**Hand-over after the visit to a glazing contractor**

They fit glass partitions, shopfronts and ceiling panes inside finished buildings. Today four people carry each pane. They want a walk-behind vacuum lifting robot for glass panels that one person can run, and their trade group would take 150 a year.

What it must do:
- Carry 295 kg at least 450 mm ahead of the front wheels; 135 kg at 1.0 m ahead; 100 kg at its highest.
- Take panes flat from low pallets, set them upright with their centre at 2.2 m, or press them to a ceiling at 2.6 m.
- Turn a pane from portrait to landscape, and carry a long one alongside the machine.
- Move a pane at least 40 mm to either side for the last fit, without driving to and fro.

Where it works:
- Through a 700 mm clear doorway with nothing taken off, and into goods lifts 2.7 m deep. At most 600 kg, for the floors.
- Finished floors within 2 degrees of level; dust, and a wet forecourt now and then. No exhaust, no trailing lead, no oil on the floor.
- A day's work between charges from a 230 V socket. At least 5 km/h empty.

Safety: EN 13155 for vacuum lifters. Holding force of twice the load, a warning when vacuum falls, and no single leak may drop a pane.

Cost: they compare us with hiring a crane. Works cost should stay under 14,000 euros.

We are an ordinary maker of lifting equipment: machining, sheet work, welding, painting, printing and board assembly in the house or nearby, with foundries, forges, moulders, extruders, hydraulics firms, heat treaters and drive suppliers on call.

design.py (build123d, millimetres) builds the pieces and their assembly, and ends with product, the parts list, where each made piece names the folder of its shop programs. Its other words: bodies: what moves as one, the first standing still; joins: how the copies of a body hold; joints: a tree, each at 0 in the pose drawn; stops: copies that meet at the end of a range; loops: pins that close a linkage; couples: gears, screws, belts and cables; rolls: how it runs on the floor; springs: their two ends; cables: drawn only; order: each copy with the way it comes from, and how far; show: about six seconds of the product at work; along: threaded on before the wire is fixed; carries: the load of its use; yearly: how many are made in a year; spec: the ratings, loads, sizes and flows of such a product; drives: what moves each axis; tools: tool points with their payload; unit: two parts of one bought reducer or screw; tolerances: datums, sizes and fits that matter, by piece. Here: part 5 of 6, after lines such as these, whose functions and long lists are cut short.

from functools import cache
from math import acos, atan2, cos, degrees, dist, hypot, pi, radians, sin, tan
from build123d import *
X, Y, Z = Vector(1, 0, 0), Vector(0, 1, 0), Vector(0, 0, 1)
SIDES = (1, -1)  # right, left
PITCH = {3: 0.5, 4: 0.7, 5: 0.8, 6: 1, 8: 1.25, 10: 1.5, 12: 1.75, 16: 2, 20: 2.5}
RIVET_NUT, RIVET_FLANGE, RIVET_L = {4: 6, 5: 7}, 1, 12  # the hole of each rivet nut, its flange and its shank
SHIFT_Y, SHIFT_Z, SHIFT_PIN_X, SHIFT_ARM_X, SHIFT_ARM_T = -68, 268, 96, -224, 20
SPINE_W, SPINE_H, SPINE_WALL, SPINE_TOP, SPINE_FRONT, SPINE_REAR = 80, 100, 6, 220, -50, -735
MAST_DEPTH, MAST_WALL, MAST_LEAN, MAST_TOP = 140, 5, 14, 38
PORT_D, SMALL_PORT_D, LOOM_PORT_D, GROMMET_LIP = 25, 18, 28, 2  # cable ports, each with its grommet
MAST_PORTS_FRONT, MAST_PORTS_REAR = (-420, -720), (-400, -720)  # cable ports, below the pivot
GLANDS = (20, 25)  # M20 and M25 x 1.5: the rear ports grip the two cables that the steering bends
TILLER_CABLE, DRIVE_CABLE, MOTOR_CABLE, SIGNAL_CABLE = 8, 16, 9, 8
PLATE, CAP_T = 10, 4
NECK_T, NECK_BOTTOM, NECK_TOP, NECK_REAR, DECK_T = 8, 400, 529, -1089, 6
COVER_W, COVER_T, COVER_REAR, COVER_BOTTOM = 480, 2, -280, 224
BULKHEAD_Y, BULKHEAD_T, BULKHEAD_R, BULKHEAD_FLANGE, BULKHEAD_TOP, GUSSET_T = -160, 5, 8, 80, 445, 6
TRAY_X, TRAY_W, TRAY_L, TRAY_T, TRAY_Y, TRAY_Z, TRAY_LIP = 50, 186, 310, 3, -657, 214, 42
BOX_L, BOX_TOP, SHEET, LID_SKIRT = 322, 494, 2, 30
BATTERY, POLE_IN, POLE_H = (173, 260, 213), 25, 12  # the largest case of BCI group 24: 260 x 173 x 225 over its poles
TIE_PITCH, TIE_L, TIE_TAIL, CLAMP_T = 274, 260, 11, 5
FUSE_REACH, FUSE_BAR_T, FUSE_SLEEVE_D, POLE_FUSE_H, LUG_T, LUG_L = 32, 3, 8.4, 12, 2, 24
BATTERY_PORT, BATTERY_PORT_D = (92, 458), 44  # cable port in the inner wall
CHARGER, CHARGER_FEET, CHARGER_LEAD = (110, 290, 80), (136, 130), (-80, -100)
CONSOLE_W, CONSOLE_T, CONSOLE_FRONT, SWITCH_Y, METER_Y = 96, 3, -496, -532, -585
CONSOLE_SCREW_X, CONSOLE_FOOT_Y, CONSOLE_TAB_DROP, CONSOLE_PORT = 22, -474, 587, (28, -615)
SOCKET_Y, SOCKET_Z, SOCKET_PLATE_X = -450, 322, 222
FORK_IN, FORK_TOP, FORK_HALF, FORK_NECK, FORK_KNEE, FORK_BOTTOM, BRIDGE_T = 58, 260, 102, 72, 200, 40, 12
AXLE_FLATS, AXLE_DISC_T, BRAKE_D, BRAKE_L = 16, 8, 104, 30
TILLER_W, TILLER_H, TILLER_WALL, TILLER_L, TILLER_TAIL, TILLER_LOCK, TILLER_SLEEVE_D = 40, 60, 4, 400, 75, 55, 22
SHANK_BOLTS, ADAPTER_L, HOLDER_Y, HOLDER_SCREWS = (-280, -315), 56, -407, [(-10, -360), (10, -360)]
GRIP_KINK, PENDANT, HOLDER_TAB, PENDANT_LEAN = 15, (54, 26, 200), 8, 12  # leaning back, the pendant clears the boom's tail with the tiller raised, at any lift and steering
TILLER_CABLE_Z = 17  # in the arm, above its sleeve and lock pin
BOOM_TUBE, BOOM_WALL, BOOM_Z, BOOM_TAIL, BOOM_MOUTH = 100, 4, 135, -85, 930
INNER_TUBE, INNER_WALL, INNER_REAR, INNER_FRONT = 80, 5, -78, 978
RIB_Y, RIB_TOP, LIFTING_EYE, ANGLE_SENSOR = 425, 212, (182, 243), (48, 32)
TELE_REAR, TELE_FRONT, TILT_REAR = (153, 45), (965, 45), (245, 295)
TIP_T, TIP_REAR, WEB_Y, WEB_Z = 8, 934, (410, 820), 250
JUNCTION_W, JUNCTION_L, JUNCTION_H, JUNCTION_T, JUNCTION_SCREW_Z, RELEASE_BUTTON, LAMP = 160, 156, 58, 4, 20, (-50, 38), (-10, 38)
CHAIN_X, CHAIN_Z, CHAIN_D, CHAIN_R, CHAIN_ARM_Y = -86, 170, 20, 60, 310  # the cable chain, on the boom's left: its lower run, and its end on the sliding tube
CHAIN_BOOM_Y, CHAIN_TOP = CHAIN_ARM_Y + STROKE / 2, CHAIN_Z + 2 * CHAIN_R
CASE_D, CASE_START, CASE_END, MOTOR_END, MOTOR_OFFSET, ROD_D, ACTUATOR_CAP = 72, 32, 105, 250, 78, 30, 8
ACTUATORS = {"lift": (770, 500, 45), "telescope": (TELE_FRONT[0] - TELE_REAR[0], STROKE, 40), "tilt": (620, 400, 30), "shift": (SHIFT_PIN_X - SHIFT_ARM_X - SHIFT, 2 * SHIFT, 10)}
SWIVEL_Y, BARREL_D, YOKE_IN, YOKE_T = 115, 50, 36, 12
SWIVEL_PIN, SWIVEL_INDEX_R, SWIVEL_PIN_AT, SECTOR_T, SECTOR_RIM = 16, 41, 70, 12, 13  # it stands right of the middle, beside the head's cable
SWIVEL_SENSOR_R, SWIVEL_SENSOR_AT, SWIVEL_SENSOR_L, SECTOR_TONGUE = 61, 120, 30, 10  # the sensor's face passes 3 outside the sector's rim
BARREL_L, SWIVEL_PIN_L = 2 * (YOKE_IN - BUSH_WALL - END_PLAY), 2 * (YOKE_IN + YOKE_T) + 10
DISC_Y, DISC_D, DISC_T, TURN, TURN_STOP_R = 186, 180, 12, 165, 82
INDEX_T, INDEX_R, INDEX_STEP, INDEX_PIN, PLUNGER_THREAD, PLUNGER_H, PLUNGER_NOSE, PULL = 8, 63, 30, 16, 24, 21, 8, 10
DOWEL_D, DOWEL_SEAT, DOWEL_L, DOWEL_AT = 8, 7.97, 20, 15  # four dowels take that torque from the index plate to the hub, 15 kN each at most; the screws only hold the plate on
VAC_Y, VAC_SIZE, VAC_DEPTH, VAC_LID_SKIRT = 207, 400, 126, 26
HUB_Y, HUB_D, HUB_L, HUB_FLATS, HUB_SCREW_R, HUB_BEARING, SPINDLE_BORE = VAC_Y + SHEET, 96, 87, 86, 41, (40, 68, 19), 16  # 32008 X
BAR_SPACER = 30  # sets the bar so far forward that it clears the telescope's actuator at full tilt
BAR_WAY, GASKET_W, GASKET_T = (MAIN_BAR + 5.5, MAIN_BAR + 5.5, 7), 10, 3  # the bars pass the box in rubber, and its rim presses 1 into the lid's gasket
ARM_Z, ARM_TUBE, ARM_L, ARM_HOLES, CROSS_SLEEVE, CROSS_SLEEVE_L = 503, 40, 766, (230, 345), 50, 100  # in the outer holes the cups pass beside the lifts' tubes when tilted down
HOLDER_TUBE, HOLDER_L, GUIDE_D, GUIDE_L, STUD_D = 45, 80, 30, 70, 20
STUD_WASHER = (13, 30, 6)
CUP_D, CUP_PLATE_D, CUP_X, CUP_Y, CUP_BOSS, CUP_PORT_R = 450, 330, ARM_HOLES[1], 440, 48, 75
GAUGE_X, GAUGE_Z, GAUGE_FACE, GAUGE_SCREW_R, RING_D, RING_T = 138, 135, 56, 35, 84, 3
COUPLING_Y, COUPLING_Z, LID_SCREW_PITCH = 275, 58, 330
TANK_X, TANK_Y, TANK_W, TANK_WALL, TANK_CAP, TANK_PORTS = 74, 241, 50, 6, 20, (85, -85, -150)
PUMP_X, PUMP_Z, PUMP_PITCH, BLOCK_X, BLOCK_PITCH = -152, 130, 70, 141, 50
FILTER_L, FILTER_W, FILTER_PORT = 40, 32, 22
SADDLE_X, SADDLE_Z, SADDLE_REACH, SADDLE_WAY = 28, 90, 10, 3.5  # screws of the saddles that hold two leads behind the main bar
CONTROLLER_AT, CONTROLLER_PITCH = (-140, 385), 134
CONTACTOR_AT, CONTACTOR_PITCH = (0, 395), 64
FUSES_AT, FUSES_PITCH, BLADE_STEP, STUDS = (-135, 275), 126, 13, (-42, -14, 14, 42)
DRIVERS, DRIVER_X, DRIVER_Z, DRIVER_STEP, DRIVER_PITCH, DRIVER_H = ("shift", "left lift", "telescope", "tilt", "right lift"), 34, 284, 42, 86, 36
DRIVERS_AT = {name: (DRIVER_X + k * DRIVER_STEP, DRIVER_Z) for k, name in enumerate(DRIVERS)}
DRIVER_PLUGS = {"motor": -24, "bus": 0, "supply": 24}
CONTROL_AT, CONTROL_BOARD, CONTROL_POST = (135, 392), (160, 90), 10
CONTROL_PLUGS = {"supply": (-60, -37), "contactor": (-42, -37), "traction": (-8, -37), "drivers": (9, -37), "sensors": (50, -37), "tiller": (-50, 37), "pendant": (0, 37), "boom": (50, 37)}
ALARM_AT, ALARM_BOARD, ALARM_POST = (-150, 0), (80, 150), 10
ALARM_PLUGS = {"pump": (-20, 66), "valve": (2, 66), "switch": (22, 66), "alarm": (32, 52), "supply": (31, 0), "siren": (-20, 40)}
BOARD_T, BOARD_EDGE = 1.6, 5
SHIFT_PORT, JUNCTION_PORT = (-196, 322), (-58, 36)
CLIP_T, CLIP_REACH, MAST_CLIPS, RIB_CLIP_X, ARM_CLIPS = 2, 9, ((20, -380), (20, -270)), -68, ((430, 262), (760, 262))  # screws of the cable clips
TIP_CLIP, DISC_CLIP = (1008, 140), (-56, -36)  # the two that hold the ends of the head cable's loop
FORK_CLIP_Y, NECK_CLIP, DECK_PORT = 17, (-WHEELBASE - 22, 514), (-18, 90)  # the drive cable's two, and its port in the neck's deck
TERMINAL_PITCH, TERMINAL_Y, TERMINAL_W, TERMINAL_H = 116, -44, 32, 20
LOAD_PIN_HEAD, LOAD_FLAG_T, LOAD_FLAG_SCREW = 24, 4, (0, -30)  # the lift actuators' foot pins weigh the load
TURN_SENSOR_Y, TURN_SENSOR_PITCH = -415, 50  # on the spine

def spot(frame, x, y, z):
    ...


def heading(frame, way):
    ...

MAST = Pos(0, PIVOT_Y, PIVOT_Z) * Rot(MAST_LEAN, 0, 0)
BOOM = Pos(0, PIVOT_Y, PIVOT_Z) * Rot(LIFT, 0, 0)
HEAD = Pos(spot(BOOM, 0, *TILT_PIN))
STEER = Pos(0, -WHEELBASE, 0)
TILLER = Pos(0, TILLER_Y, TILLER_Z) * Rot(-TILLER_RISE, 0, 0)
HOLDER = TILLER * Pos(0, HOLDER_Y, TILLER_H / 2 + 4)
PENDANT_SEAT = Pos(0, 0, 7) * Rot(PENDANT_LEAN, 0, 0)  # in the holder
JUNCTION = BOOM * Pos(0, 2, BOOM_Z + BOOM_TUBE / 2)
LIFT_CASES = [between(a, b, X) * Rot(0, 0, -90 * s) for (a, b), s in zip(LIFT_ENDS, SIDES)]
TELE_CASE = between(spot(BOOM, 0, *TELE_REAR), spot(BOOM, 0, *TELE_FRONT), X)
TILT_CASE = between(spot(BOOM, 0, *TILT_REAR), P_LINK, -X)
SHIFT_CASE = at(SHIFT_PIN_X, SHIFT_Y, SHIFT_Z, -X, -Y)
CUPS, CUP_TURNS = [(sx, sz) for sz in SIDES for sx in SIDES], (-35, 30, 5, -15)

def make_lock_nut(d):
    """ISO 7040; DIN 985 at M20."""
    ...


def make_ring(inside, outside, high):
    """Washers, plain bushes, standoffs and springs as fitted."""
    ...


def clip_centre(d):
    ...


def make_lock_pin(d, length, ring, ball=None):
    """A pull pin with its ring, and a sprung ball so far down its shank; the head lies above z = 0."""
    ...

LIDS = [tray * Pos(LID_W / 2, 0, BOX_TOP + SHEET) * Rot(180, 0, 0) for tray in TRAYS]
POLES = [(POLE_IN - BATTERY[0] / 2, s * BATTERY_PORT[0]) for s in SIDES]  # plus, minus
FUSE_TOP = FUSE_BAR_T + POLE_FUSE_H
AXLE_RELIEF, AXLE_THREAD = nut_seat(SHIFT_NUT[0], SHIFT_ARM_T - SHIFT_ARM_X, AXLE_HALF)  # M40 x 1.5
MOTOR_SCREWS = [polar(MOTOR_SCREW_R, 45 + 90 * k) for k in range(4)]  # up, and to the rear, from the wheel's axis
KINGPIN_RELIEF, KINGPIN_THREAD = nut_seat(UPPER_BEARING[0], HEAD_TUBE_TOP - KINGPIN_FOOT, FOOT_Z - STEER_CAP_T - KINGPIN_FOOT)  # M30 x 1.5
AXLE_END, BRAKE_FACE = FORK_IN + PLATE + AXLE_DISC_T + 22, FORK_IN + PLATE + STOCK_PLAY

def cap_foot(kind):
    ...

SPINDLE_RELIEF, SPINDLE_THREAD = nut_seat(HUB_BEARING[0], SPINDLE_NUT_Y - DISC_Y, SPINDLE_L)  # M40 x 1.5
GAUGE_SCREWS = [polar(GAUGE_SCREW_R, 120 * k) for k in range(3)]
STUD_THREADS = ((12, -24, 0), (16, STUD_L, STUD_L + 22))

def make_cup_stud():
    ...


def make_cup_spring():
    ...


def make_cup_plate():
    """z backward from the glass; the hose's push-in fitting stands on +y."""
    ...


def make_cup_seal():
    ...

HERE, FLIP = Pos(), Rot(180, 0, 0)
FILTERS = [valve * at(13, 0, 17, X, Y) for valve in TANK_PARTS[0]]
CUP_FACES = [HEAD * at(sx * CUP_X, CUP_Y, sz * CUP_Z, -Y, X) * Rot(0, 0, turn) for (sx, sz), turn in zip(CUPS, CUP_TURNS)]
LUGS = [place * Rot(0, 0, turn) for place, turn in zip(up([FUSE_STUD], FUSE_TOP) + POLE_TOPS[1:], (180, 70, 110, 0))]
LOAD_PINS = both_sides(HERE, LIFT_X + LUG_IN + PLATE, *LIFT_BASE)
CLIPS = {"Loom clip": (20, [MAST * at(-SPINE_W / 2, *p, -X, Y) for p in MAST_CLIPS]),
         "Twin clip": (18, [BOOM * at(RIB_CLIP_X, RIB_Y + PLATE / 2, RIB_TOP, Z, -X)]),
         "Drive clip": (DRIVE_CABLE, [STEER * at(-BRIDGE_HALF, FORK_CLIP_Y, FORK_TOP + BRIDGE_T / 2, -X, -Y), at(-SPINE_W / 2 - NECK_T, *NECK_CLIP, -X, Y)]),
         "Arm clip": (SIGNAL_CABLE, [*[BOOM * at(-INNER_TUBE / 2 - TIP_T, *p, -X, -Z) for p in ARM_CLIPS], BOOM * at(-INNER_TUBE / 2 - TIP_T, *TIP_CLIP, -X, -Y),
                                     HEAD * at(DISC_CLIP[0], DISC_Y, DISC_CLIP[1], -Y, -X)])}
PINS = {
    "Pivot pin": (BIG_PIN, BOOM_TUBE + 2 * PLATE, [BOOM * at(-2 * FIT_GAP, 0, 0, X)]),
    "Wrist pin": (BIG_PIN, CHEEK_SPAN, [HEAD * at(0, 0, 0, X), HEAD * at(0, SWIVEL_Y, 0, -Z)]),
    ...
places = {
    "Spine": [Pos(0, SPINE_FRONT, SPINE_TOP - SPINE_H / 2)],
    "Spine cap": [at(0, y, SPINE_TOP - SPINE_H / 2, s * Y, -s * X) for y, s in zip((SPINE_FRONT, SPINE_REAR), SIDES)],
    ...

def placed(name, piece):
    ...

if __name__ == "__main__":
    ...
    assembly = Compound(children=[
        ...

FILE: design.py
        *placed("Cup pin", make_lock_pin(8, 53, 26, HOLDER_TUBE + 1.2)),  # Cup pin
        *placed("Cup stud", make_cup_stud()),  # Cup stud
        *placed("Cup spring", make_cup_spring()),  # Cup spring
        *placed("Stud washer", make_ring(*STUD_WASHER)),  # Stud washer
        *placed("Stud nut", make_lock_nut(12)),  # Stud nut
        *placed("Cup plate", make_cup_plate()),  # Cup plate
        *placed("Cup seal", make_cup_seal()),  # Cup seal
    ])


# ---------------------------------------------------------------- pieces

RED, GREY, ZINC, BLACK = "#b3121a paint", "#44464d paint", "zinc steel", "black plastic"
S355, S235, ALLOY, ACETAL = "structural steel S355", "mild steel S235", "alloy steel 42CrMo4", "acetal (POM)"

MADE = [
    (S355, RED, "Spine, Nose plate, Nose tube, Mast, Pivot sleeve, Neck plate, Neck deck, Head tube, Lift beam, Lift lug, Outrigger beam, Outrigger plate, Bearer, Bulkhead, Shift lug, Tow plate, Tow lug, "
                "Outer tube, Boom cheek, Boom rib, Trunnion, Long boss, Collar plate, Stop boss, Inner tube, Tip cheek, Short boss"),
    (S235, RED, "Spine cap, Mast cap, Battery tray, Socket plate, Bulkhead gusset, Cover floor, Steering cap, Tiller collar, Chain trough, Tail frame, Tail cover, Junction base, Junction cover, Inner cap, Arm web"),
    (S235, GREY, "Ballast, Battery box, Battery lid, Charger lid, Console, Front cover, Cover side, Side shield"),
    (S355, GREY, "Tiller foot, Foot cheek, Tiller post, Tiller arm, Tiller sleeve"),
    (S355, "chrome", "Axle"),
    (S355, ZINC, "Shift arm, Stabiliser back, Stabiliser cheek, Stabiliser post, Stabiliser root, Stabiliser arm, Roller stub, Fork leg, Brake leg, Fork bridge, Fork hub, Rocker plate, Rocker sleeve, Coupler, Coupler bridge, "
                 "Crank plate, Tilt sleeve, Swivel barrel, Swivel sector, Upper yoke, Lower yoke, Wrist disc, Spindle, Seal sleeve, Hub, Hub socket, Main bar, Index plate, Cross sleeve, Cross arm, Cup sleeve, Stud guide"),
    (S235, ZINC, "Ballast bar, Battery clamp, Wheel spacer, Wheel guard, Axle disc, Corner bracket, Pivot keeper"),
    (ALLOY, ZINC, "Kingpin, Cup stud, Trunnion pin, " + ", ".join(PINS)),
    (ACETAL, "white plastic", "Ballast spacer, Roller, Slide pad"),
    ("PA12", "#44464d plastic", "Pendant holder"),
    ("aluminium 5052-H32", GREY, "Vacuum box"), ("aluminium 5052-H32", RED, "Vacuum lid"),
    ("aluminium 6061-T6", "aluminium", "Tank tube, Tank cap"),
    ("stainless steel 304", "stainless steel", "Cup spring, Pad shim"),
    ("FR4", "green plastic", "Control board, Alarm board"),
]
# Screws in tapped holes that turn or shake (pins, axles, stops, bars, hub), and the cups' studs, go in with medium threadlocker
STANDARD = {
    "ISO7380 M4x8": "Terminal screw, Pump screw, Block screw, Saddle screw", "ISO7380 M4x10": "Gauge screw", "ISO7380 M4x16": "Holder screw, Junction screw",
    "ISO7380 M5x8": "Box screw, Charger screw, Tail screw, Clip screw, Arm screw, Corner screw, Chain screw", "ISO7380 M5x10": "Bulkhead screw, Console screw", "ISO7380 M5x12": "Guard screw",
    "ISO7380 M5x16": "Lid screw, Cover screw, Vacuum lid screw",
    "ISO7380 M6x12": "Tank screw, Keeper screw", "ISO7380 M8x16": "Neck screw, Small pin screw", "ISO7380 M8x20": "Motor screw",
    "ISO7380 M8x50": "Shank bolt, Bar screw", "ISO7380 M8x60": "Trunnion screw",
    "ISO7380 M10x16": "Collar screw, Telescope stop screw", "ISO7380 M10x20": "Big pin screw, Roller screw", "ISO7380 M10x25": "Axle screw", "ISO7380 M10x50": "Ballast screw",
    "ISO4762 M3x6": "Control board screw, Alarm board screw", "ISO4762 M6x12": "Sensor screw", "ISO4762 M8x20": "Rotation stop screw",
    "ISO4762 M6x10": "Pole screw", "ISO4762 M10x50": "Steering stop screw", "ISO10642 M6x20": "Hub screw",
    "ISO4017 M10x25": "Bracket bolt", "ISO4017 M10x25 with thread lock": "Foot bolt", "ISO4017 M10x80": "Cross bolt",
    "ISO4017 M12x30": "Tow bolt", "ISO4017 M12x40": "Shift bolt", "ISO4017 M12x80": "Hinge bolt",
    "ISO7040 M6": "Tie nut, Fuse nut", "ISO7040 M8": "Shank nut", "ISO7040 M10": "Cross nut", "ISO7040 M12": "Tow nut, Hinge nut, Stud nut",
    "ISO4035 M16x1.5": "Coupling nut",
    f"ROD M6x{TIE_L}": "Tie rod", "CLINCH M5": "Tray nut, Charger nut", "STANDOFF M3x10": "Alarm post",
    "BEARING 6205": "Wheel bearing inner, Wheel bearing outer",
}


def thread(male, d, pitch, start, end, x=0.0, y=0.0):
    return {"male": male, "d": d, "pitch": pitch, "from": [x, y, start], "to": [x, y, end]}


PANEL_THREAD, PORT_THREAD = [thread(True, 22, 1.5, 0, -14)], [thread(True, 10, 1, 0, -6)]
HUB_MOTOR = "hub motor wheel 230 x 70, 24 V 600 W, with 25:1 planetary gearbox and spring-applied brake on the motor shaft"
FUSE_HOLDER = "terminal fuse holder 58 V 300 A with insulated M6 stud"
PLUNGER = "spring index plunger M24x2, hardened pin 16, with steel knob"
TILLER_HEAD = "tiller head 24 V with throttles, horn and its buttons, belly switch and emergency stop button"
# Through 20 to 1 and a ball screw of 5 lead, the motors give 205 W for the lifts and the telescope, 240 for the tilt and 50 for the side shift
ACTUATOR_NAMES = {"lift": "linear actuator 24 V 320 W, 12 kN, 500 stroke, 14 mm/s", "telescope": "linear actuator 24 V 320 W, 12 kN, 600 stroke, 14 mm/s",
                  "tilt": "linear actuator 24 V 340 W, 18 kN, 400 stroke, 11 mm/s", "shift": "linear actuator 24 V 130 W, 4 kN, 100 stroke, 10 mm/s"}
# pieces: what is bought, finish, material, grams, threads
BOUGHT = {
    "Pivot bush, Tilt bush, Swivel bush": ("flanged dry bush ISO 3547 25x28x21.5", "bronze", "steel", 25),
    "Rocker bush, Crank bush": ("flanged dry bush ISO 3547 20x23x11.5", "bronze", "steel", 12),
    "Coupler bush": ("dry bush ISO 3547 20x23x10", "bronze", "steel", 8),
    "Axle bush": ("PTFE-lined dry bush ISO 3547 50x55x40", "bronze", "steel", 125), "Axle wiper": ("press-in rod wiper 50x60x7", "black rubber", "rubber NBR", 15),
    "Steering seal": ("shaft seal DIN 3760 AS 45x62x8", "black rubber", "rubber NBR", 22), "Hub seal": ("shaft seal DIN 3760 AS 48x68x10", "black rubber", "rubber NBR", 30),
    "Grease nipple": ("grease nipple DIN 71412 A M6x1", ZINC, "steel", 3, [thread(True, 6, 1, 0, -5)]),
    **{names: (f"flat-head rivet nut M{d} for a {wall} wall", ZINC, "steel", 2, [thread(False, d, PITCH[d], RIVET_FLANGE, -RIVET_L)])
       for names, d, wall in (("Box nut, Vacuum box nut", 5, SHEET), ("Cover nut", 5, BULKHEAD_T), ("Junction nut", 4, JUNCTION_T))},
    "Trunnion washer": ("wide washer ISO 7094 M8", ZINC, "steel", 13),
    "Pad peg": ("low head cap screw DIN 7984 M6x8", ZINC, "steel", 3, [thread(True, 6, 1, 0, -8)]),
    "Stud washer": ("heavy washer DIN 7349 M12", ZINC, "steel", 27),
    "Tow washer": ("wide washer ISO 7093 M12", ZINC, "steel", 22),
    "Axle washer, Big washer, Roller washer": ("wide washer ISO 7093 M10", ZINC, "steel", 12),
    "Small washer": ("wide washer ISO 7093 M8", ZINC, "steel", 6),
    "Battery": ("AGM lead-acid battery 12 V 85 Ah, BCI group 24", BLACK, "PP", 25000, [thread(False, 6, 1, BATTERY[2] + POLE_H, BATTERY[2] + POLE_H - 10, x, y) for x, y in POLES]),
    "Pole fuse": ("battery terminal fuse 125 A 58 V", BLACK, "copper", 20), "Cable lug": ("tube cable lug 16 mm2, M6", "tin", "copper", 8),
    "Fuse bar": (FUSE_HOLDER, "tin", "copper", 22), "Fuse insulator": (FUSE_HOLDER, "red plastic", "PA6", 4), "Fuse stud": (FUSE_HOLDER, ZINC, "steel", 9, [thread(True, 6, 1, FUSE_TOP - 1, FUSE_TOP + 11)]),
    "Charger": ("battery charger 230 V to 24 V 240 W, double insulated, with fused plug-in lead and drive interlock", BLACK, "aluminium", 2200),
    "Main switch": ("battery main switch 24 V 100 A with key", "red plastic", "PA6", 120, PANEL_THREAD),
    "Battery meter": ("battery meter 24 V", BLACK, "ABS", 40, PANEL_THREAD),
    "Pendant socket": ("panel socket, 12 poles, keyed", BLACK, "PA6", 30, PANEL_THREAD),
    "Warning lamp": ("illuminated push button 24 V, normally open, LED 1 W: suction key and warning lamp", "white plastic", "PC", 30, PANEL_THREAD),
    "Release button": ("push button 24 V, normally open", "white plastic", "PC", 25, PANEL_THREAD),
    "Panel nut": ("panel nut M22x1.5", BLACK, "PA6", 3, [thread(False, 22, 1.5, 0, 6)]),
    "Traction controller": ("traction controller 24 V 70 A, 110 A for 10 s, with brake output and RS-485", BLACK, "aluminium", 650),
    "Contactor": ("main contactor 24 V 125 A", BLACK, "steel", 380),
    "Fuse block": ("fuse block with 100 A main fuse, minus bar, and eight blade fuses on two bars", BLACK, "PA6", 260),
    "Motor driver": ("sealed DC motor driver 24 V 20 A, 40 A peak: PWM, ramps, current limit, position input, RS-485", BLACK, "aluminium", 170),
    "Control post": ("hex standoff M3x10, male and female", "brass", "brass", 2, [thread(True, 3, 0.5, 0, -BULKHEAD_T), thread(False, 3, 0.5, CONTROL_POST, CONTROL_POST - 7)]),
    "Load pin": ("load pin 20 x 51, 20 kN, with flag and amplifier 24 V, output 0 to 10 V, for the overload limit", "stainless steel", "steel", 240),
    "Turn sensor": ("yaw-rate and two-axis tilt sensor 24 V, RS-485, IP67", "aluminium", "aluminium", 70),
    "Angle sensor": ("inclination sensor 24 V, output 0 to 10 V", "stainless steel", "steel", 60, [thread(True, 8, 1.25, 0, -9)]),
    "Swivel sensor": ("inductive sensor M8x1, 24 V, PNP, 3 mm", "stainless steel", "steel", 15, [thread(True, 8, 1, 0, -YOKE_T)]),
    "Boom terminals": ("two-tier plug-in terminal block, 2 x 12 poles, 24 A", "grey plastic", "PA6", 110),
    "Head terminals": ("plug-in terminal block, 8 poles, 8 A", "grey plastic", "PA6", 40, [thread(False, 4, 0.7, 0, 4, s * BLOCK_PITCH / 2) for s in SIDES]),
    "Wheel rim": ("heavy-duty wheel 300 x 50", "aluminium", "aluminium", 1700), "Front tyre": ("heavy-duty wheel 300 x 50", "black rubber", "rubber", 1500),
    **{f"{name} grommet": (f"cable grommet for a {hole} hole in a {wall} wall", "black rubber", "rubber EPDM", round(hole / 8)) for name, hole, wall in (
        ("Mast", LOOM_PORT_D, MAST_WALL), ("Frame", PORT_D, BULKHEAD_T), ("Junction", PORT_D, SHEET), ("Console", LOOM_PORT_D, CONSOLE_T), ("Lid", SMALL_PORT_D, SHEET), ("Tray", BATTERY_PORT_D, TRAY_T),
        ("Deck", PORT_D, DECK_T))},
    "Cable gland": ("cable gland M20x1.5, 6 to 12 mm", BLACK, "PA6", 10, [thread(True, GLANDS[0], 1.5, 0, -MAST_WALL)]),
    "Drive gland": ("cable gland M25x1.5, 13 to 18 mm", BLACK, "PA6", 16, [thread(True, GLANDS[1], 1.5, 0, -MAST_WALL)]),
    "Tiller plug": ("ribbed tube plug 40 x 60 x 4 with cable hole", BLACK, "LDPE", 12),
    "Chain anchor": ("fixed end bracket of a cable chain 20, R60", BLACK, "PA6", 25), "Chain driver": ("moving end bracket of a cable chain 20, R60", BLACK, "PA6", 25),
    "Lead saddle": ("cable saddle with M4 thread", "white plastic", "PA6", 1, [thread(False, 4, 0.7, 0, 8)]),
    "Way grommet": ("edge grommet strip for a 3 wall, 270 long", "black rubber", "rubber EPDM", 9), "Cover grommet": ("edge grommet strip for a 2 wall, 260 long", "black rubber", "rubber EPDM", 8),
    **{name: (f"lined P-clip DIN 3016, {d} x 12", "blackened steel", "steel", 6) for name, (d, _) in CLIPS.items()},
    "Bar spacer": (f"spacer sleeve 8.4 x 16 x {BAR_SPACER}", ZINC, "steel", 34),
    "Drive nut": ("lock nut DIN 985 M20x1.5", ZINC, "steel", 65, [thread(False, 20, 1.5, 0, 20)]),
    "Wheel cap": ("hub cap 52", BLACK, "PP", 7),
    "Stabiliser pin": ("ball lock pin 10 x 74 with small ring", ZINC, "steel", 55), "Tiller pin": ("ball lock pin 10 x 74 with ring", ZINC, "steel", 60),  # drawn with their balls sunk
    "Swivel pin": (f"hardened ball lock pin {SWIVEL_PIN} x {SWIVEL_PIN_L} with ring, 140 kN in double shear", ZINC, "steel", 190),
    "Arm pin": ("ball lock pin 8 x 58 with ring", ZINC, "steel", 35), "Cup pin": ("ball lock pin 8 x 53 with ring", ZINC, "steel", 30),
    "Lower bearing cone": ("taper roller bearing 32007 X", "steel", "steel", 145), "Lower bearing cup": ("taper roller bearing 32007 X", "steel", "steel", 80),
    "Upper bearing cone": ("taper roller bearing 32006 X", "steel", "steel", 110), "Upper bearing cup": ("taper roller bearing 32006 X", "steel", "steel", 60),
    "Hub bearing cone": ("taper roller bearing 32008 X", "steel", "steel", 175), "Hub bearing cup": ("taper roller bearing 32008 X", "steel", "steel", 95),
    "Kingpin nut": ("shaft lock nut KMK 6 with locking screw", ZINC, "steel", 50, [thread(False, 30, 1.5, 0, 9)]),
    "Spindle nut, Shift nut": ("shaft lock nut KMK 8 with locking screw", ZINC, "steel", 100, [thread(False, 40, 1.5, 0, 11)]),
    "Drive motor": (HUB_MOTOR, "aluminium", "steel", 5900, [thread(False, 8, 1.25, -FORK_IN, 14 - FORK_IN, x, y) for x, y in MOTOR_SCREWS]),
    "Drive rotor": (HUB_MOTOR, "steel", "steel", 2100), "Drive stub": (HUB_MOTOR, ZINC, "steel", 420, [thread(True, 20, 1.5, AXLE_END, AXLE_END - 23)]),
    "Drive rim": (HUB_MOTOR, "steel", "cast iron", 5500), "Drive tyre": (HUB_MOTOR, "#6a4636 plastic", "TPU", 1100), "Drive brake": (HUB_MOTOR, ZINC, "steel", 1400),
    "Grip base": (TILLER_HEAD, BLACK, "PA6-GF30", 1100), "Grip top": (TILLER_HEAD, "#8d8f94 plastic", "ABS", 450), "Belly switch, Stop button": (TILLER_HEAD, "#d0202a plastic", "ABS", 45),
    "Throttle": (TILLER_HEAD, "#5d6b80 plastic", "ABS", 25), "Horn button": (TILLER_HEAD, "#b9bbbf plastic", "ABS", 5),
    "Pendant": ("hand pendant 24 V with eight buttons", "#5f626b plastic", "ABS", 190), "Pendant keys": ("hand pendant 24 V with eight buttons", BLACK, "ABS", 10),
    "Plunger body": (PLUNGER, ZINC, "steel", 55, [thread(True, PLUNGER_THREAD, 2, 0, -DISC_T)]), "Plunger pin": (PLUNGER, ZINC, "steel", 70),
    "Hub dowel": (f"hardened dowel pin ISO 8734 {DOWEL_D} m6 x {DOWEL_L}", "steel", "steel", 8),
    "Bar plug": ("ribbed tube plug 45 x 45 x 3", BLACK, "LDPE", 10), "Bar grommet": ("edge grommet strip for a 2 wall, 190 long", "black rubber", "rubber EPDM", 6),
    "Lid gasket": (f"self-adhesive closed-cell EPDM foam strip {GASKET_W} x {GASKET_T}, 1560 long", "black rubber", "foam", 8),
    "Siren": ("piezo panel siren with flashing red LED, 6 to 28 V 40 mA, IP65, 105 dB(A) at 1 m (97 on 9 V)", "#d0202a plastic", "PC", 45, PANEL_THREAD),
    "Gauge": ("vacuum gauge 63, 0 to -1 bar", "white plastic", "steel", 130, [thread(False, 4, 0.7, 0, -5, x, y) for x, y in GAUGE_SCREWS]),
    "Gauge needle": ("vacuum gauge 63, 0 to -1 bar", BLACK, "aluminium", 0.2),
    "Gauge elbow": ("push-in elbow M10x1 for 6 mm hose", "brass", "brass", 20, PORT_THREAD),
    "Release valve": ("latching 3/2 solenoid valve 24 V 4 W, with a suction coil and a release coil; it stays as last set", BLACK, "brass", 150, PORT_THREAD + [{"male": False, "d": 10, "pitch": 1, "from": [13, 0, 17], "to": [4, 0, 17]}]),
    "Check valve": ("check valve M10x1 for 6 mm hose", "brass", "brass", 35, PORT_THREAD),
    "Vacuum switch": ("vacuum switch 24 V, closes at -0.65 and opens at -0.75 bar", "brass", "brass", 60, PORT_THREAD),
    "Alarm switch": ("vacuum switch 24 V, closed beyond -0.6 bar", "brass", "brass", 60, PORT_THREAD),
    "Filter": ("vacuum filter M10x1 with two 6 mm outlets and two sensing ports", "clear", "PC", 45,
               [thread(True, 10, 1, 0, -7), thread(False, 10, 1, FILTER_L, FILTER_L - 7), {"male": False, "d": 10, "pitch": 1, "from": [0, FILTER_W / 2, FILTER_PORT], "to": [0, FILTER_W / 2 - 7, FILTER_PORT]}]),
    "Pump": ("diaphragm vacuum pump 24 V 24 W, 15 l/min", BLACK, "aluminium", 600, [thread(False, 4, 0.7, 0, 7, 0, s * PUMP_PITCH / 2) for s in SIDES]),
    "Coupling": ("bulkhead quick coupling NW 7.2 with plug, straight through", "nickel", "brass", 85, [thread(True, 16, 1.5, 0, -14)]),
    "Cup plate": ("suction cup 450", "aluminium", "aluminium", 3000, [thread(False, 16, 2, CUP_BOSS, 22)]), "Cup seal": ("suction cup 450", "#85828a rubber", "rubber", 810),
}
for kind, (closed, stroke, _) in ACTUATORS.items():
    unit, title = f"{ACTUATOR_NAMES[kind]}, with ball screw, load brake, settable end switches, absolute position sensor and bushed eyes", kind.title()
    BOUGHT |= {
        f"{title} case": (unit, BLACK, "aluminium", 850), f"{title} eye": (unit, ZINC, "steel", 450), f"{title} motor": (unit, "steel", "steel", 1900),
        f"{title} thrust bearing": (unit, "steel", "steel", 65), f"{title} screw": (unit, "steel", "steel", 200 + round(1.6 * closed, -1)),
        f"{title} tube": (unit, "aluminium", "aluminium", round(2 * (cap_foot(kind) - CASE_END), -1)), f"{title} cap": (unit, BLACK, "PA6", 20),
        f"{title} rod": (unit, "chrome", "steel", round(2.2 * (closed - CASE_END), -1), [thread(False, 12, 1.75, closed, closed - 24)] if kind == "shift" else []),
        **{name: (unit, "bronze", "steel", 19) for name in places if name.startswith(title + " ") and name.endswith(("eye bush", "rod bush"))},
    }

pieces = {name: {"folder": name.lower().replace(" ", "_"), "material": material, "finish": finish} for material, finish, names in MADE for name in names.split(", ")}
pieces |= {f"{colour.title()} ring": {"folder": "gauge_ring", "material": "aluminium 5052-H32", "finish": paint} for colour, paint in (("green", "#1d7a4a paint"), ("red", "#e0302a paint"))}
pieces |= {name: {"bought": size, "finish": ZINC} for size, names in STANDARD.items() for name in names.split(", ")}
pieces |= {name: dict(zip(("bought", "finish", "material", "grams", "threads"), row)) for names, row in BOUGHT.items() for name in names.split(", ")}
pieces["Telescope stop screw"]["finish"] = "blackened steel"
pieces["Cup stud"]["threads"] = [thread(True, d, PITCH[d], start, end) for d, start, end in STUD_THREADS]
for name, planned in (("Kingpin", KINGPIN_THREAD), ("Spindle", SPINDLE_THREAD), ("Axle", AXLE_THREAD)):
    pieces[name]["threads"] = [thread(True, *planned)]


# ---------------------------------------------------------------- cables and hoses

def cable(d, finish, *legs):
    """Each leg is a body, a frame and corners in that frame; the corners are rounded to the cable's bend radius."""
    route = [(body, spot(frame, *p)) for body, frame, *points in legs for p in points]
    runs = [b - a for (_, a), (_, b) in zip(route, route[1:])]
    backs = [0, *(4.5 * d * tan(radians(a.get_angle(b)) / 2) for a, b in zip(runs, runs[1:])), 0]
    room = [min(1, run.length / (a + b + 0.01)) for run, a, b in zip(runs, backs, backs[1:])]
    backs = [back * min(a, b) for back, a, b in zip(backs, [1] + room, room + [1])]
    points = []
    for (start, end), run, a, b in zip(zip(route, route[1:]), runs, backs, backs[1:]):
        way = run.normalized()
        if not points or (start[1] + way * a - points[-1][1]).length > 1:
            points.append([start[0], start[1] + way * a, way])
        if run.length - a - b > 1:
            points.append([end[0], end[1] - way * b, way])
    if (points[-1][1] - route[-1][1]).length > 1:
        points.append([*route[-1], runs[-1].normalized()])
    return {"d": d, "finish": finish, "through": [[body, [round(c, 2) for c in p], [round(c, 4) for c in way]] for body, p, way in points]}


def with_loop(first, loop, second):
    """Two fixed runs of one cable, and the free loop between them: each of its points is a body, a frame, a place and a direction."""
    points = [[body, [round(c, 2) for c in spot(frame, *p)], [round(c, 4) for c in heading(frame, Vector(way).normalized())]] for body, frame, p, way in loop]
    return first | {"through": first["through"] + points + second["through"]}


def on_chassis(*points):
    return ("chassis", HERE, *points)


def in_head(d, finish, *points, frame=HEAD):
    return cable(d, finish, ("cross", frame, *points))


def lane(x, z, start=CONSOLE_FRONT - 45):
    """Out of the console, along the spine and in under the front cover."""
    return (x, start, z), (x, DUCT_Y, z)


def stud(x, z, high):
    """Onto a terminal on the bulkhead, from behind."""
    return (x, DUCT_Y, z), (x, BULKHEAD_Y - BULKHEAD_T - high, z)


def plug(name, shift=0):
    x, z = CONTROL_PLUGS[name]
    return stud(CONTROL_AT[0] + x + shift, CONTROL_AT[1] + z, CONTROL_POST + BOARD_T)


def driver(name, socket="motor", shift=0):
    x, z = DRIVERS_AT[name]
    return stud(x + shift, z + DRIVER_PLUGS[socket], DRIVER_H)


def blade(k):
    """Onto the terminal of a blade fuse."""
    return stud(FUSES_AT[0] + (k - 3.5) * BLADE_STEP, FUSES_AT[1] + 23, 22)


def lug(k, straight):
    """Out of a cable lug's barrel."""
    return ("chassis", LUGS[k], (LUG_L, 0, 5), (LUG_L + straight, 0, 5))


def backward(leg):
    return (*leg[:2], *leg[:1:-1])


def to_alarm_board(name, side, y):
    x, z = ALARM_PLUGS[name][0], side * ALARM_PLUGS[name][1]
    return (ALARM_AT[0] + x, y, ALARM_AT[1] + z), (ALARM_AT[0] + x, VAC_Y + ALARM_POST + BOARD_T, ALARM_AT[1] + z)


def behind_bar(side):
    """From the right tank along the box's back, through two saddles and under the left tank."""
    y, z = HUB_Y + SADDLE_WAY, side * (SADDLE_Z - SADDLE_REACH)
    return (45, 285, z), (45, y, z), (-116, y, z), (-116, 262, z)


def coiled_hose(k, finish, first, last, turns):
    (sx, sz), side = CUPS[k], 2 * COIL_R
    out = CUP_X - 2
    coil = [(sx * (out + COIL_R - side * (n % 4 > 1)), COUPLING_Y + side * (n % 4 in (1, 2)), sz * (first + (last - first) * n / (4 * turns))) for n in range(4 * turns + 2)]
    coil += [(coil[-1][0], CUP_Y - CUP_BOSS - 40, ARM_Z - 30)] * (sz > 0)  # the upper hoses pass in front of the cross arm
    return cable(HOSE, finish, ("cross", HEAD, (sx * (VAC_SIZE / 2 + 56), COUPLING_Y, sz * COUPLING_Z), (sx * (out + COIL_R), COUPLING_Y, sz * COUPLING_Z), *coil),
                 (f"cup {k + 1}", CUP_FACES[k], (0, CUP_PORT_R, CUP_BOSS + 42), (0, CUP_PORT_R, CUP_BOSS)))


def clipped(body, name, k, *ys, off=(0, 0)):
    """Straight through a cable clip."""
    d, frames = CLIPS[name]
    x, _, z = clip_centre(d)
    return (body, frames[k], *[(x + off[0], y, z + off[1]) for y in ys])


def up_the_mast(d, socket, way, off, *rest):
    """One of the loom's three cables: from its socket through the console, up the mast's left side, and in a loop round the pivot."""
    x, y = -CONSOLE_PORT[0] - off[1], CONSOLE_PORT[1] + off[0]
    return cable(d, SHEATH, on_chassis(*socket[::-1], *lane(*way)[::-1], (x, y, 440), (x, y, 560)), ("chassis", MAST, (-52 - off[1], 92 + off[0], -490)),
                 clipped("chassis", "Loom clip", 0, 55, off=off), clipped("chassis", "Loom clip", 1, -50, off=off), ("chassis", MAST, (-70 - off[1], 120 + off[0], -150)), *rest)


def terminal(x, ahead):
    """Into the front of the boom's terminals."""
    y, z = TERMINAL_Y + TERMINAL_W / 2, JUNCTION_T + TERMINAL_H / 2
    return (x, y + ahead, z), (x, y, z)


def in_chain(x):
    """Round the chain's bend, with the telescope in; the bend rolls forward at half the telescope's speed."""
    front = CHAIN_BOOM_Y + CHAIN_R + 10
    return ("boom", BOOM, (x, front, CHAIN_Z), (x, front, CHAIN_TOP), (x, front - CHAIN_R, CHAIN_TOP))


def over_telescope(shift, x):
    """Out of the junction box, over the boom's rib and into the cable chain."""
    over_rib = RIB_TOP + clip_centre(CLIPS["Twin clip"][0])[2]
    return (("boom", JUNCTION, *terminal(x, 16)[::-1], *[(JUNCTION_PORT[0] + shift, y, JUNCTION_PORT[1]) for y in (52, 98)]),
            ("boom", BOOM, (CHAIN_X + shift, 150, over_rib), (CHAIN_X + shift, RIB_Y + 35, over_rib), (CHAIN_X + shift, CHAIN_BOOM_Y - 50, CHAIN_Z)), in_chain(CHAIN_X + shift))


def through_spindle(z):
    """From the wrist's left, between the sectors, into the spindle."""
    return ("yoke", HEAD, (DISC_LANE[0], DISC_LANE[1], z), (0, DISC_Y - 46, z), (0, DISC_Y + 50, z)), ("cross", HEAD, (0, 329, z), (BLOCK_X, 329, z), (BLOCK_X, HUB_Y + 24, z))


SHEATH, PLUS, HOSE_RED, HOSE_GREEN, AIR = "black rubber", "red rubber", "#d0202a plastic", "#24382e plastic", "blue plastic"

HOSE, COIL_R, DUCT_Y, TERMINAL_TOP = 8, 26, -262, JUNCTION_T + TERMINAL_H
GLAND = ((0, 36, MOTOR_END + 10), (0, 36, MOTOR_END + 42))
TELE_GLAND_Y = TELE_REAR[0] + GLAND[1][2]
FRONT_POLE, PORT_Z = TRAY_Y + BATTERY_PORT[0], BATTERY_PORT[1]
B_MINUS, MOTOR_1, MOTOR_2, B_PLUS = (stud(CONTROLLER_AT[0] + x, CONTROLLER_AT[1] - 24, 44) for x in STUDS)
MINUS_BAR, DRIVERS_BAR, FUSED_MAIN, FUSE_IN = (stud(FUSES_AT[0] + x, FUSES_AT[1] - 18, 30) for x in STUDS)
CONTACTOR_IN, CONTACTOR_OUT = (stud(CONTACTOR_AT[0] + s * 14, CONTACTOR_AT[1], 60) for s in SIDES)
SIGNALS = [stud(CONTROLLER_AT[0] + x, CONTROLLER_AT[1] + 22, 46) for x in (-14, 0, 14)]
DRIVE_SPLIT = (-20, COVER_REAR - 4, 280)  # where the drive cable's sheath ends
CHARGER_PORT = spot(LIDS[1], *CHARGER_LEAD, 0)
PENDANT_SLEEVE = (("tiller", TILLER, (34, -232, 2), (52, -190, -14)), on_chassis((292, -915, 690), (292, -800, 520)))
ARM_LANE = (-INNER_TUBE / 2 - TIP_T - clip_centre(SIGNAL_CABLE)[2], ARM_CLIPS[0][1] - clip_centre(SIGNAL_CABLE)[0])
TIP_LANE = TIP_CLIP[0] - clip_centre(SIGNAL_CABLE)[0]
DISC_LANE = (DISC_CLIP[0] - clip_centre(SIGNAL_CABLE)[0], DISC_Y - clip_centre(SIGNAL_CABLE)[2])
FILTER_END, ELBOW_OUT = spot(HEAD.inverse() * FILTERS[0], 0, 0, FILTER_L + 36), spot(HEAD.inverse() * places["Gauge elbow"][0], 20, 0, 16)

# Supply: two 12 V 85 Ah batteries in series (right minus to left plus) give 24 V from the right plus to the left minus; the 240 W charger lies across them, and its interlock stops travel.
# Drive rail, 24 V 100 A, on 16 mm2 leads: battery plus, its 125 A terminal fuse, main switch, main fuse, contactor. All six drives lie behind the contactor.
#   Drive motor (600 W, 31 A; 86 A at peak torque) and its brake: traction controller, by the drive cable (2 x 10 mm2 and a brake pair) through the foot of the mast.
#   Lifts (2 x 13 A), telescope (13 A), tilt (14 A): a blade fuse of 20 A and a motor driver each, limited to 17 A. Side shift (5 A): 7.5 A, limited to 6.5 A.
#   Each actuator's cable has 2 x 2.5 mm2, and three cores from its absolute position sensor to its driver; the drivers keep the two lifts in step.
#   A pendant key starts its axis on a ramp at a twentieth of full speed (4 mm/s at the glass), and speeds it up once held for two seconds.
# Key rail, 24 V, its own 5 A blade fuse ahead of the contactor: control board J1, which commands traction controller (J3) and drivers (J4) over RS-485. The turn sensor shares J3's feed and bus.
#   Stop button (J6, with throttles, horn and belly switch, by the tiller cable): it lies in the feed of the contactor's coil (J2) and of the traction controller's enable,
#   so it takes the power off all drives and the brake closes. The board reads the drive rail back, and starts nothing behind a contactor that has stuck.
#   Pendant: J7, by its socket. Both load pins and the battery meter: J5. Angle sensor, swivel sensor, lamp and the vacuum's state: J8, by the loom's signal cable and the boom terminals.
#   The load pins read the lift actuators' force, 4 to 6 kN for 100 kg at every lift. From their sum and the absolute positions the board knows the load, keeps to the load chart,
#   and keeps the head off the wheels. A pane counts as on from 15 kg, or while the cups hold vacuum. A load pin that reads nothing (the boom alone loads it) counts as overload.
#   The board sets the traction controller's speed limit, which falls back to the creep if no command comes:
#     6 km/h only with no pane, the boom level or lower, the telescope in, the side shift centred and the head ahead. It would then tip at 1.7 m/s2 sideways,
#     so in a bend the speed is cut until the turn sensor gives less than 0.8;
#     1.5 km/h in any other pose, or with a pane on: it then stops in 0.2 m, and no steering gives more than 0.1 m/s2 sideways;
#     a creep of 0.7 km/h with a pane on and the boom above 20 degrees, the head swivelled or the vacuum low.
#   With a pane on, and the head swivelled or the vacuum low, the arm only lowers and retracts; for side carry the stabilisers are swung out.
#   An empty head that is swivelled tilts only 45 degrees each way, which keeps the yoke off the tip cheeks.
#   It is rated for floors within 2 degrees. The turn sensor gives the slope; with a pane on, a steeper one stops travel downhill and all but lowering and retracting.
# Vacuum rail, 24 V, its own 5 A blade fuse ahead of the contactor, so a stop or a drive's fault leaves it live: by the signal cable and the head cable (7 cores) to alarm board J1.
#   Pumps (2 x 1 A): J2 and J3, each run by its own tank's switch (J6, J7). The alarm switches (J8, J9) and the gauges read the cups' side of valve and filter.
#   The valves (J4, J5) latch, and no processor drives them. The lit key on the boom's tail sets them to suction.
#   Their release coils lie between the two buttons there, one in the feed and one in the return, so no single wire's fault vents a cup; J8 gives the feed while no axis runs.
#   Released, the cups stay vented and the tanks shut, so the robot can back off while the pumps refill the reserve.
#   The siren (J11) stands outside the box, and gives 98 dB(A) at the tiller, 90 on the cell. It sounds and flashes for low vacuum, for a release wire that is live or earthed,
#   and, on the board's own 9 V cell, for loss of supply with a pane on.
#   Each kind of lead has its own plug on the alarm board: pumps JST XH 2-way, tank switches XH 3-way, valves XH 4-way, siren PH 2-way, alarm switches PH 3-way.
# Each cable is drawn whole, not core by core, and the cable chain without its links
cables = [
    cable(8, PLUS, lug(0, 40), on_chassis((30, FRONT_POLE + 4, PORT_Z + 4), (9, SWITCH_Y - 6, BOX_TOP - 18))),
    cable(8, SHEATH, lug(1, 24), on_chassis((100, FRONT_POLE - 70, 447), (92, FRONT_POLE - 8, 450), (30, FRONT_POLE - 6, 450), (-30, FRONT_POLE + 4, 464), (-104, FRONT_POLE + 4, 464), (-104, FRONT_POLE - 70, 458)),
          backward(lug(2, 24))),  # the link: right minus to left plus, round the mast's front
    cable(8, SHEATH, lug(3, 29.5), on_chassis(*lane(-28, 260, FRONT_POLE), *B_MINUS)),  # left minus
    cable(8, PLUS, on_chassis((0, SWITCH_Y, BOX_TOP - 22), *lane(-4, 260, SWITCH_Y), *FUSE_IN)),
    *[cable(8, finish, on_chassis(*a[::-1], *b)) for finish, a, b in ((PLUS, FUSED_MAIN, CONTACTOR_IN), (PLUS, CONTACTOR_OUT, B_PLUS), (PLUS, B_PLUS, DRIVERS_BAR), (SHEATH, B_MINUS, MINUS_BAR))],
    *[cable(7, PLUS, on_chassis(*blade(k)[::-1], *driver(name, "supply"))) for k, name in enumerate(DRIVERS)],
    *[cable(4, PLUS, on_chassis(*blade(k)[::-1], *plug("supply", shift))) for k, shift in ((6, -4), (7, 4))],
    cable(5, SHEATH, on_chassis(*SIGNALS[1][::-1], *plug("traction", -2))),
    cable(4, SHEATH, on_chassis((0, TURN_SENSOR_Y + 17, SPINE_TOP + 14), (10, DUCT_Y, SPINE_TOP + 20), *plug("traction", 3))),
    cable(4, SHEATH, on_chassis(*stud(CONTACTOR_AT[0], CONTACTOR_AT[1] + 12, 52)[::-1], *plug("contactor"))),
    *[cable(3, SHEATH, on_chassis(*a[::-1], *b)) for a, b in zip([plug("drivers")] + [driver(name, "bus", 7) for name in DRIVERS], [driver(name, "bus", -7) for name in DRIVERS])],
    cable(4, SHEATH, on_chassis((0, METER_Y, BOX_TOP - 22), *lane(-2, 292, METER_Y + 15), *plug("sensors", 7.5))),
    *[cable(4, SHEATH, ("chassis", pin, (0, 0, LOAD_PIN_HEAD), (0, 0, LOAD_PIN_HEAD + 18)), on_chassis((s * 160, -302, 250), (s * 52, -302, 238), (s * 52, DUCT_Y, 238), *plug("sensors", shift)))
      for pin, s, shift in zip(LOAD_PINS, SIDES, (-7.5, 0))],
    *[cable(5, finish, on_chassis((CHARGER_PORT.X - 25, CHARGER_PORT.Y + dy, 530), (CHARGER_PORT.X, CHARGER_PORT.Y + dy, 530), *rest)) for finish, dy, rest in (
        (SHEATH, -3, [(CHARGER_PORT.X, CHARGER_PORT.Y - 3, 462), (CHARGER_PORT.X - 16, FRONT_POLE - 40, 452), spot(LUGS[3], 0, -7, LUG_T)]),
        (PLUS, 3, [(CHARGER_PORT.X, CHARGER_PORT.Y + 3, 470), (CHARGER_PORT.X - 8, FRONT_POLE - 4, 471), (-30, FRONT_POLE - 4, 471), (-9, SWITCH_Y - 6, BOX_TOP - 18)]))],
    cable(3, SHEATH, on_chassis((CHARGER_PORT.X - 25, CHARGER_PORT.Y, 538), (CHARGER_PORT.X + 4, CHARGER_PORT.Y, 538), (CHARGER_PORT.X + 4, CHARGER_PORT.Y, 478), (-68, FRONT_POLE + 2, 474), (-20, FRONT_POLE + 2, 474),
                                *lane(-32, 291, FRONT_POLE + 2), *SIGNALS[2])),  # the charger's interlock
    # The drive cable is clipped on the fork, and again straight above on the neck, so both locks ask the same of it: the bow between the clips gives the length.
    # From there it lies still, over into the neck and down to the mast's gland
    with_loop(cable(DRIVE_CABLE, SHEATH, ("fork", places["Drive brake"][0], *[(BRAKE_D / 2 + out, 0, BRAKE_L / 2) for out in (16, 40)]), clipped("fork", "Drive clip", 0, -20, 6)),
              [("chassis", STEER, (-86, -58, 390), (1, 0, 10))],
              cable(DRIVE_CABLE, SHEATH, clipped("chassis", "Drive clip", 1, 6, -81), ("chassis", STEER, (*DECK_PORT, 595), (*DECK_PORT, 440)),
                    ("chassis", MAST, *[(0, y, MAST_PORTS_REAR[1]) for y in (-152, -96, 68, 128)]), on_chassis((DRIVE_SPLIT[0], CONSOLE_FRONT - 52, DRIVE_SPLIT[2]), DRIVE_SPLIT))),
    *[cable(d, SHEATH, on_chassis(Vector(DRIVE_SPLIT) + off, Vector(DRIVE_SPLIT[0], DUCT_Y + 6, DRIVE_SPLIT[2]) + off, *end)) for d, off, end in ((6, (-3, 0, -2), MOTOR_1), (6, (3, 0, -2), MOTOR_2), (3, (0, 0, 4), SIGNALS[0]))],
    # The tiller's cable hangs in a loop that is longer than fold and steering ever need
    cable(TILLER_CABLE, SHEATH, ("tiller", TILLER, (0, SHANK_BOLTS[0] + 18, TILLER_CABLE_Z), (0, TILLER_TAIL + 30, TILLER_CABLE_Z)), on_chassis((-30, -885, 800), (-62, -862, 735), (-30, -884, 690)),
          ("chassis", MAST, (0, -124, MAST_PORTS_REAR[0]), (0, -92, MAST_PORTS_REAR[0]), (0, -30, MAST_PORTS_REAR[0]), (0, 30, MAST_PORTS_FRONT[0]), (0, 112, MAST_PORTS_FRONT[0])),
          on_chassis((*CONSOLE_PORT, 590), (*CONSOLE_PORT, 440), *lane(24, 284), *plug("tiller"))),
    cable(6, SHEATH, ("tiller", HOLDER * PENDANT_SEAT, (PENDANT[0] / 2, 0, 9), (PENDANT[0] / 2 + 26, 0, 9)), *PENDANT_SLEEVE,
          on_chassis((275, -690, 440), (285, -520, 380), (285, SOCKET_Y, SOCKET_Z), (SOCKET_PLATE_X + CAP_T / 2 + 16, SOCKET_Y, SOCKET_Z))),
    cable(26, "#b98d78 plastic", *PENDANT_SLEEVE),  # the guard of the pendant's coiled lead, which stretches with the steering; its coils are drawn straight
    cable(6, SHEATH, on_chassis((SOCKET_PLATE_X + CAP_T / 2 - 24, SOCKET_Y, SOCKET_Z), (44, SOCKET_Y, 300), (36, DUCT_Y, 244), *plug("pendant"))),
    *[cable(MOTOR_CABLE, SHEATH, (f"{hand} lift case", case, *GLAND, (-s * 84, 36, MOTOR_END + 42), (-s * 62, 30, 150), (-s * 58, -46, 110)), on_chassis((s * 46, -345, 270), (s * 46, DUCT_Y, 270), *driver(f"{hand} lift")))
      for hand, s, case in zip(("right", "left"), SIDES, LIFT_CASES)],
    cable(MOTOR_CABLE, SHEATH, ("chassis", SHIFT_CASE, GLAND[0]), on_chassis((SHIFT_PORT[0], SHIFT_Y, SHIFT_Z + 36), (SHIFT_PORT[0], BULKHEAD_Y + 24, SHIFT_PORT[1]), (SHIFT_PORT[0], DUCT_Y + 8, SHIFT_PORT[1]), *driver("shift"))),
    up_the_mast(MOTOR_CABLE, driver("telescope"), (8, 260), (5, -2), ("chassis", MAST, (-68, 170, -50)), ("boom", BOOM, (-66, 250, 20), (-58, TELE_GLAND_Y + 4, TELE_REAR[1] - 36), (0, TELE_GLAND_Y + 4, TELE_REAR[1] - 36)), ("boom", TELE_CASE, GLAND[0])),
    up_the_mast(MOTOR_CABLE, driver("tilt"), (20, 260), (-5, -2), ("chassis", MAST, (-70, 150, -30)), ("boom", BOOM, (-70, 115, 70)), ("boom", JUNCTION, (-69, 30, -50), (-69, 14, 32), (-10, 22, 24), *terminal(0, 24))),
    up_the_mast(SIGNAL_CABLE, plug("boom"), (12, 274), (0, 5.5), ("chassis", MAST, (-78, 162, -30)), ("boom", BOOM, (-72, 130, 70)), ("boom", JUNCTION, (-69, 42, -50), (-69, 28, 30), (10, 34, 22), *terminal(14, 24))),
    cable(4, SHEATH, ("boom", BOOM, (BOOM_TUBE / 2 + 1, *ANGLE_SENSOR), (42, 54, 38), (43, 100, 74), (43, 300, 74), (40, TELE_GLAND_Y + 18, 8), (-48, TELE_GLAND_Y + 18, 8), (-66, 300, 60)),
          ("boom", JUNCTION, (-68, 60, -40), (-68, 42, 16), (20, 44, 14), *terminal(26, 24))),
    cable(4, SHEATH, ("boom", JUNCTION, (30, TERMINAL_Y + 8, TERMINAL_TOP), (30, TERMINAL_Y + 8, LAMP[1]), (36, *LAMP), (JUNCTION_W / 2 - 24, *LAMP))),
    *[cable(3, SHEATH, ("boom", JUNCTION, (s * 30, RELEASE_BUTTON[0], TERMINAL_TOP), (s * 30, *RELEASE_BUTTON), (s * (JUNCTION_W / 2 - 24), *RELEASE_BUTTON))) for s in SIDES],
    cable(CHAIN_D, BLACK, ("boom", BOOM, (CHAIN_X, CHAIN_BOOM_Y, CHAIN_Z)), in_chain(CHAIN_X), ("sliding tube", BOOM, (CHAIN_X, CHAIN_ARM_Y, CHAIN_TOP))),
    cable(MOTOR_CABLE, SHEATH, *over_telescope(-4.2, -42), ("sliding tube", BOOM, (CHAIN_X - 4.2, 250, CHAIN_TOP), (-70, 250, CHAIN_TOP + 70)), ("tilt case", TILT_CASE, (62, 36, MOTOR_END + 42), *GLAND[::-1])),
    # The head cable's loop for tilt and swivel hangs under the wrist, between a clip on the tip cheek and one on the disc; it stays inside the lane that the box leaves when swivelled left
    with_loop(cable(SIGNAL_CABLE, SHEATH, *over_telescope(4.6, -28),
                    ("sliding tube", BOOM, (CHAIN_X + 4.6, 256, CHAIN_TOP), (ARM_LANE[0], 256, ARM_LANE[1]), (ARM_LANE[0], TIP_LANE, ARM_LANE[1]), (ARM_LANE[0], TIP_LANE, TIP_CLIP[1] - 12))),
              [("wrist", HEAD, (-70, 40, -205), (0, 1, 0)), ("wrist", HEAD, (-56, 160, -160), (0, 5, 6))],
              cable(SIGNAL_CABLE, SHEATH, ("yoke", HEAD, (*DISC_LANE, DISC_CLIP[1] - 12)), *through_spindle(-2))),
    cable(3, SHEATH, ("yoke", places["Swivel sensor"][0], (0, 0, SWIVEL_SENSOR_L - YOKE_T), (0, 0, SWIVEL_SENSOR_L)), ("yoke", HEAD, (*DISC_LANE, YOKE_IN + YOKE_T + SWIVEL_SENSOR_L)), *through_spindle(5)),
    in_head(6, SHEATH, (BLOCK_X, HUB_Y + 24, 12), (BLOCK_X, 312, 12), (0, 312, 42), *to_alarm_board("supply", 1, 312)),
    in_head(3, SHEATH, (24 - VAC_SIZE / 2, COUPLING_Y, 0), (40 - VAC_SIZE / 2, COUPLING_Y, 0), *to_alarm_board("siren", -1, 256)),
    *[in_head(4, SHEATH, (PUMP_X, HUB_Y + 27, s * (PUMP_Z - 48)), (PUMP_X + 8, HUB_Y + 30, s * 64), (PUMP_X + 12, 276, s * 64), *to_alarm_board("pump", s, 276)) for s in SIDES],
    in_head(3, SHEATH, (TANK_X, 311, TANK_PORTS[0] - 15), (TANK_X, 311, 52), (45, 311, 56), *behind_bar(1), *to_alarm_board("valve", 1, 262)),
    in_head(3, SHEATH, (-TANK_X, 311, 15 - TANK_PORTS[0]), (-TANK_X, 311, -52), *to_alarm_board("valve", -1, 322)),
    in_head(3, SHEATH, (TANK_X, 302, TANK_PORTS[2]), (TANK_X, 322, TANK_PORTS[2]), (45, 322, -100), *behind_bar(-1), *to_alarm_board("switch", -1, 262)),
    in_head(3, SHEATH, (-TANK_X, 302, -TANK_PORTS[2]), (-TANK_X, 326, -TANK_PORTS[2]), *to_alarm_board("switch", 1, 326)),
    in_head(3, SHEATH, FILTER_END, FILTER_END + 14 * X, (FILTER_END.X + 14, 330, 50), *to_alarm_board("alarm", 1, 330)),
    in_head(3, SHEATH, FILTER_END, FILTER_END + 14 * X, (FILTER_END.X + 14, 255, 70), (-ALARM_AT[0] - ALARM_PLUGS["alarm"][0], 252, ALARM_PLUGS["alarm"][1]),
            (-ALARM_AT[0] - ALARM_PLUGS["alarm"][0], VAC_Y + ALARM_POST + BOARD_T, ALARM_PLUGS["alarm"][1]), frame=HEAD * Rot(0, 180, 0)),

    # The green circuit has the right tank and the upper gauge; each circuit serves two cups on a diagonal
    in_head(6, AIR, ELBOW_OUT, ELBOW_OUT + 28 * X, (GAUGE_X + 8, 308, GAUGE_Z), (GAUGE_X, 272, GAUGE_Z), (GAUGE_X, HUB_Y + 42, GAUGE_Z)),
    in_head(6, AIR, (-ELBOW_OUT.X, ELBOW_OUT.Y, -ELBOW_OUT.Z), (-ELBOW_OUT.X - 26, ELBOW_OUT.Y, -ELBOW_OUT.Z), (-ELBOW_OUT.X - 26, 326, -126), (GAUGE_X, 326, -126), (GAUGE_X, HUB_Y + 42, -GAUGE_Z)),
    in_head(6, AIR, (PUMP_X, HUB_Y + 78, PUMP_Z + 31), (PUMP_X, 320, PUMP_Z + 31), (-140, 304, -TANK_PORTS[1]), (-TANK_X - 20, 292, -TANK_PORTS[1])),
    in_head(6, AIR, (PUMP_X, HUB_Y + 78, -PUMP_Z - 31), (PUMP_X, 318, -PUMP_Z - 31), (125, 318, -178), (125, 292, TANK_PORTS[1]), (TANK_X + 20, 292, TANK_PORTS[1])),
    *[hose for frame in (HEAD, HEAD * Rot(0, 180, 0)) for hose in (
        in_head(6, AIR, (109, 283, 109), (109, 286, 134), (150, 308, 134), (150, 304, COUPLING_Z), (VAC_SIZE / 2 - 22, COUPLING_Y, COUPLING_Z), frame=frame),
        in_head(6, AIR, (109, 283, 61), (109, 290, -20), (50, 304, -48), (-50, 304, -48), (-130, COUPLING_Y, -40), (22 - VAC_SIZE / 2, COUPLING_Y, -COUPLING_Z), frame=frame))],
    coiled_hose(0, HOSE_GREEN, 170, 430, 7), coiled_hose(1, HOSE_RED, 150, 450, 9), coiled_hose(2, HOSE_RED, 125, 340, 9), coiled_hose(3, HOSE_GREEN, 125, 340, 8),
]


# ---------------------------------------------------------------- how it is joined, moves and goes together

def each(names):
    """'Bolt' stands for all its copies, 'Bolt-2' for one."""
    return [copy for name in names.split(", ") for copy in ([name] if name[-1].isdigit() else [f"{name}-{k + 1}" for k in range(len(places[name]))])]


def place_of(copy):
    name, k = copy.rsplit("-", 1)
    return places[name][int(k) - 1]


def numbered(names, k):
    return ", ".join(f"{name}-{k}" for name in names.split(", "))


def xyz(v):
    return [round(c, 6) for c in v]


def join(kind, *pairs):
    """The copies after each colon are shared out among those before it."""
    return [[a[k * len(a) // len(b)], copy, kind] for a, b in (map(each, p.split(": ")) for p in pairs) for k, copy in enumerate(b)]
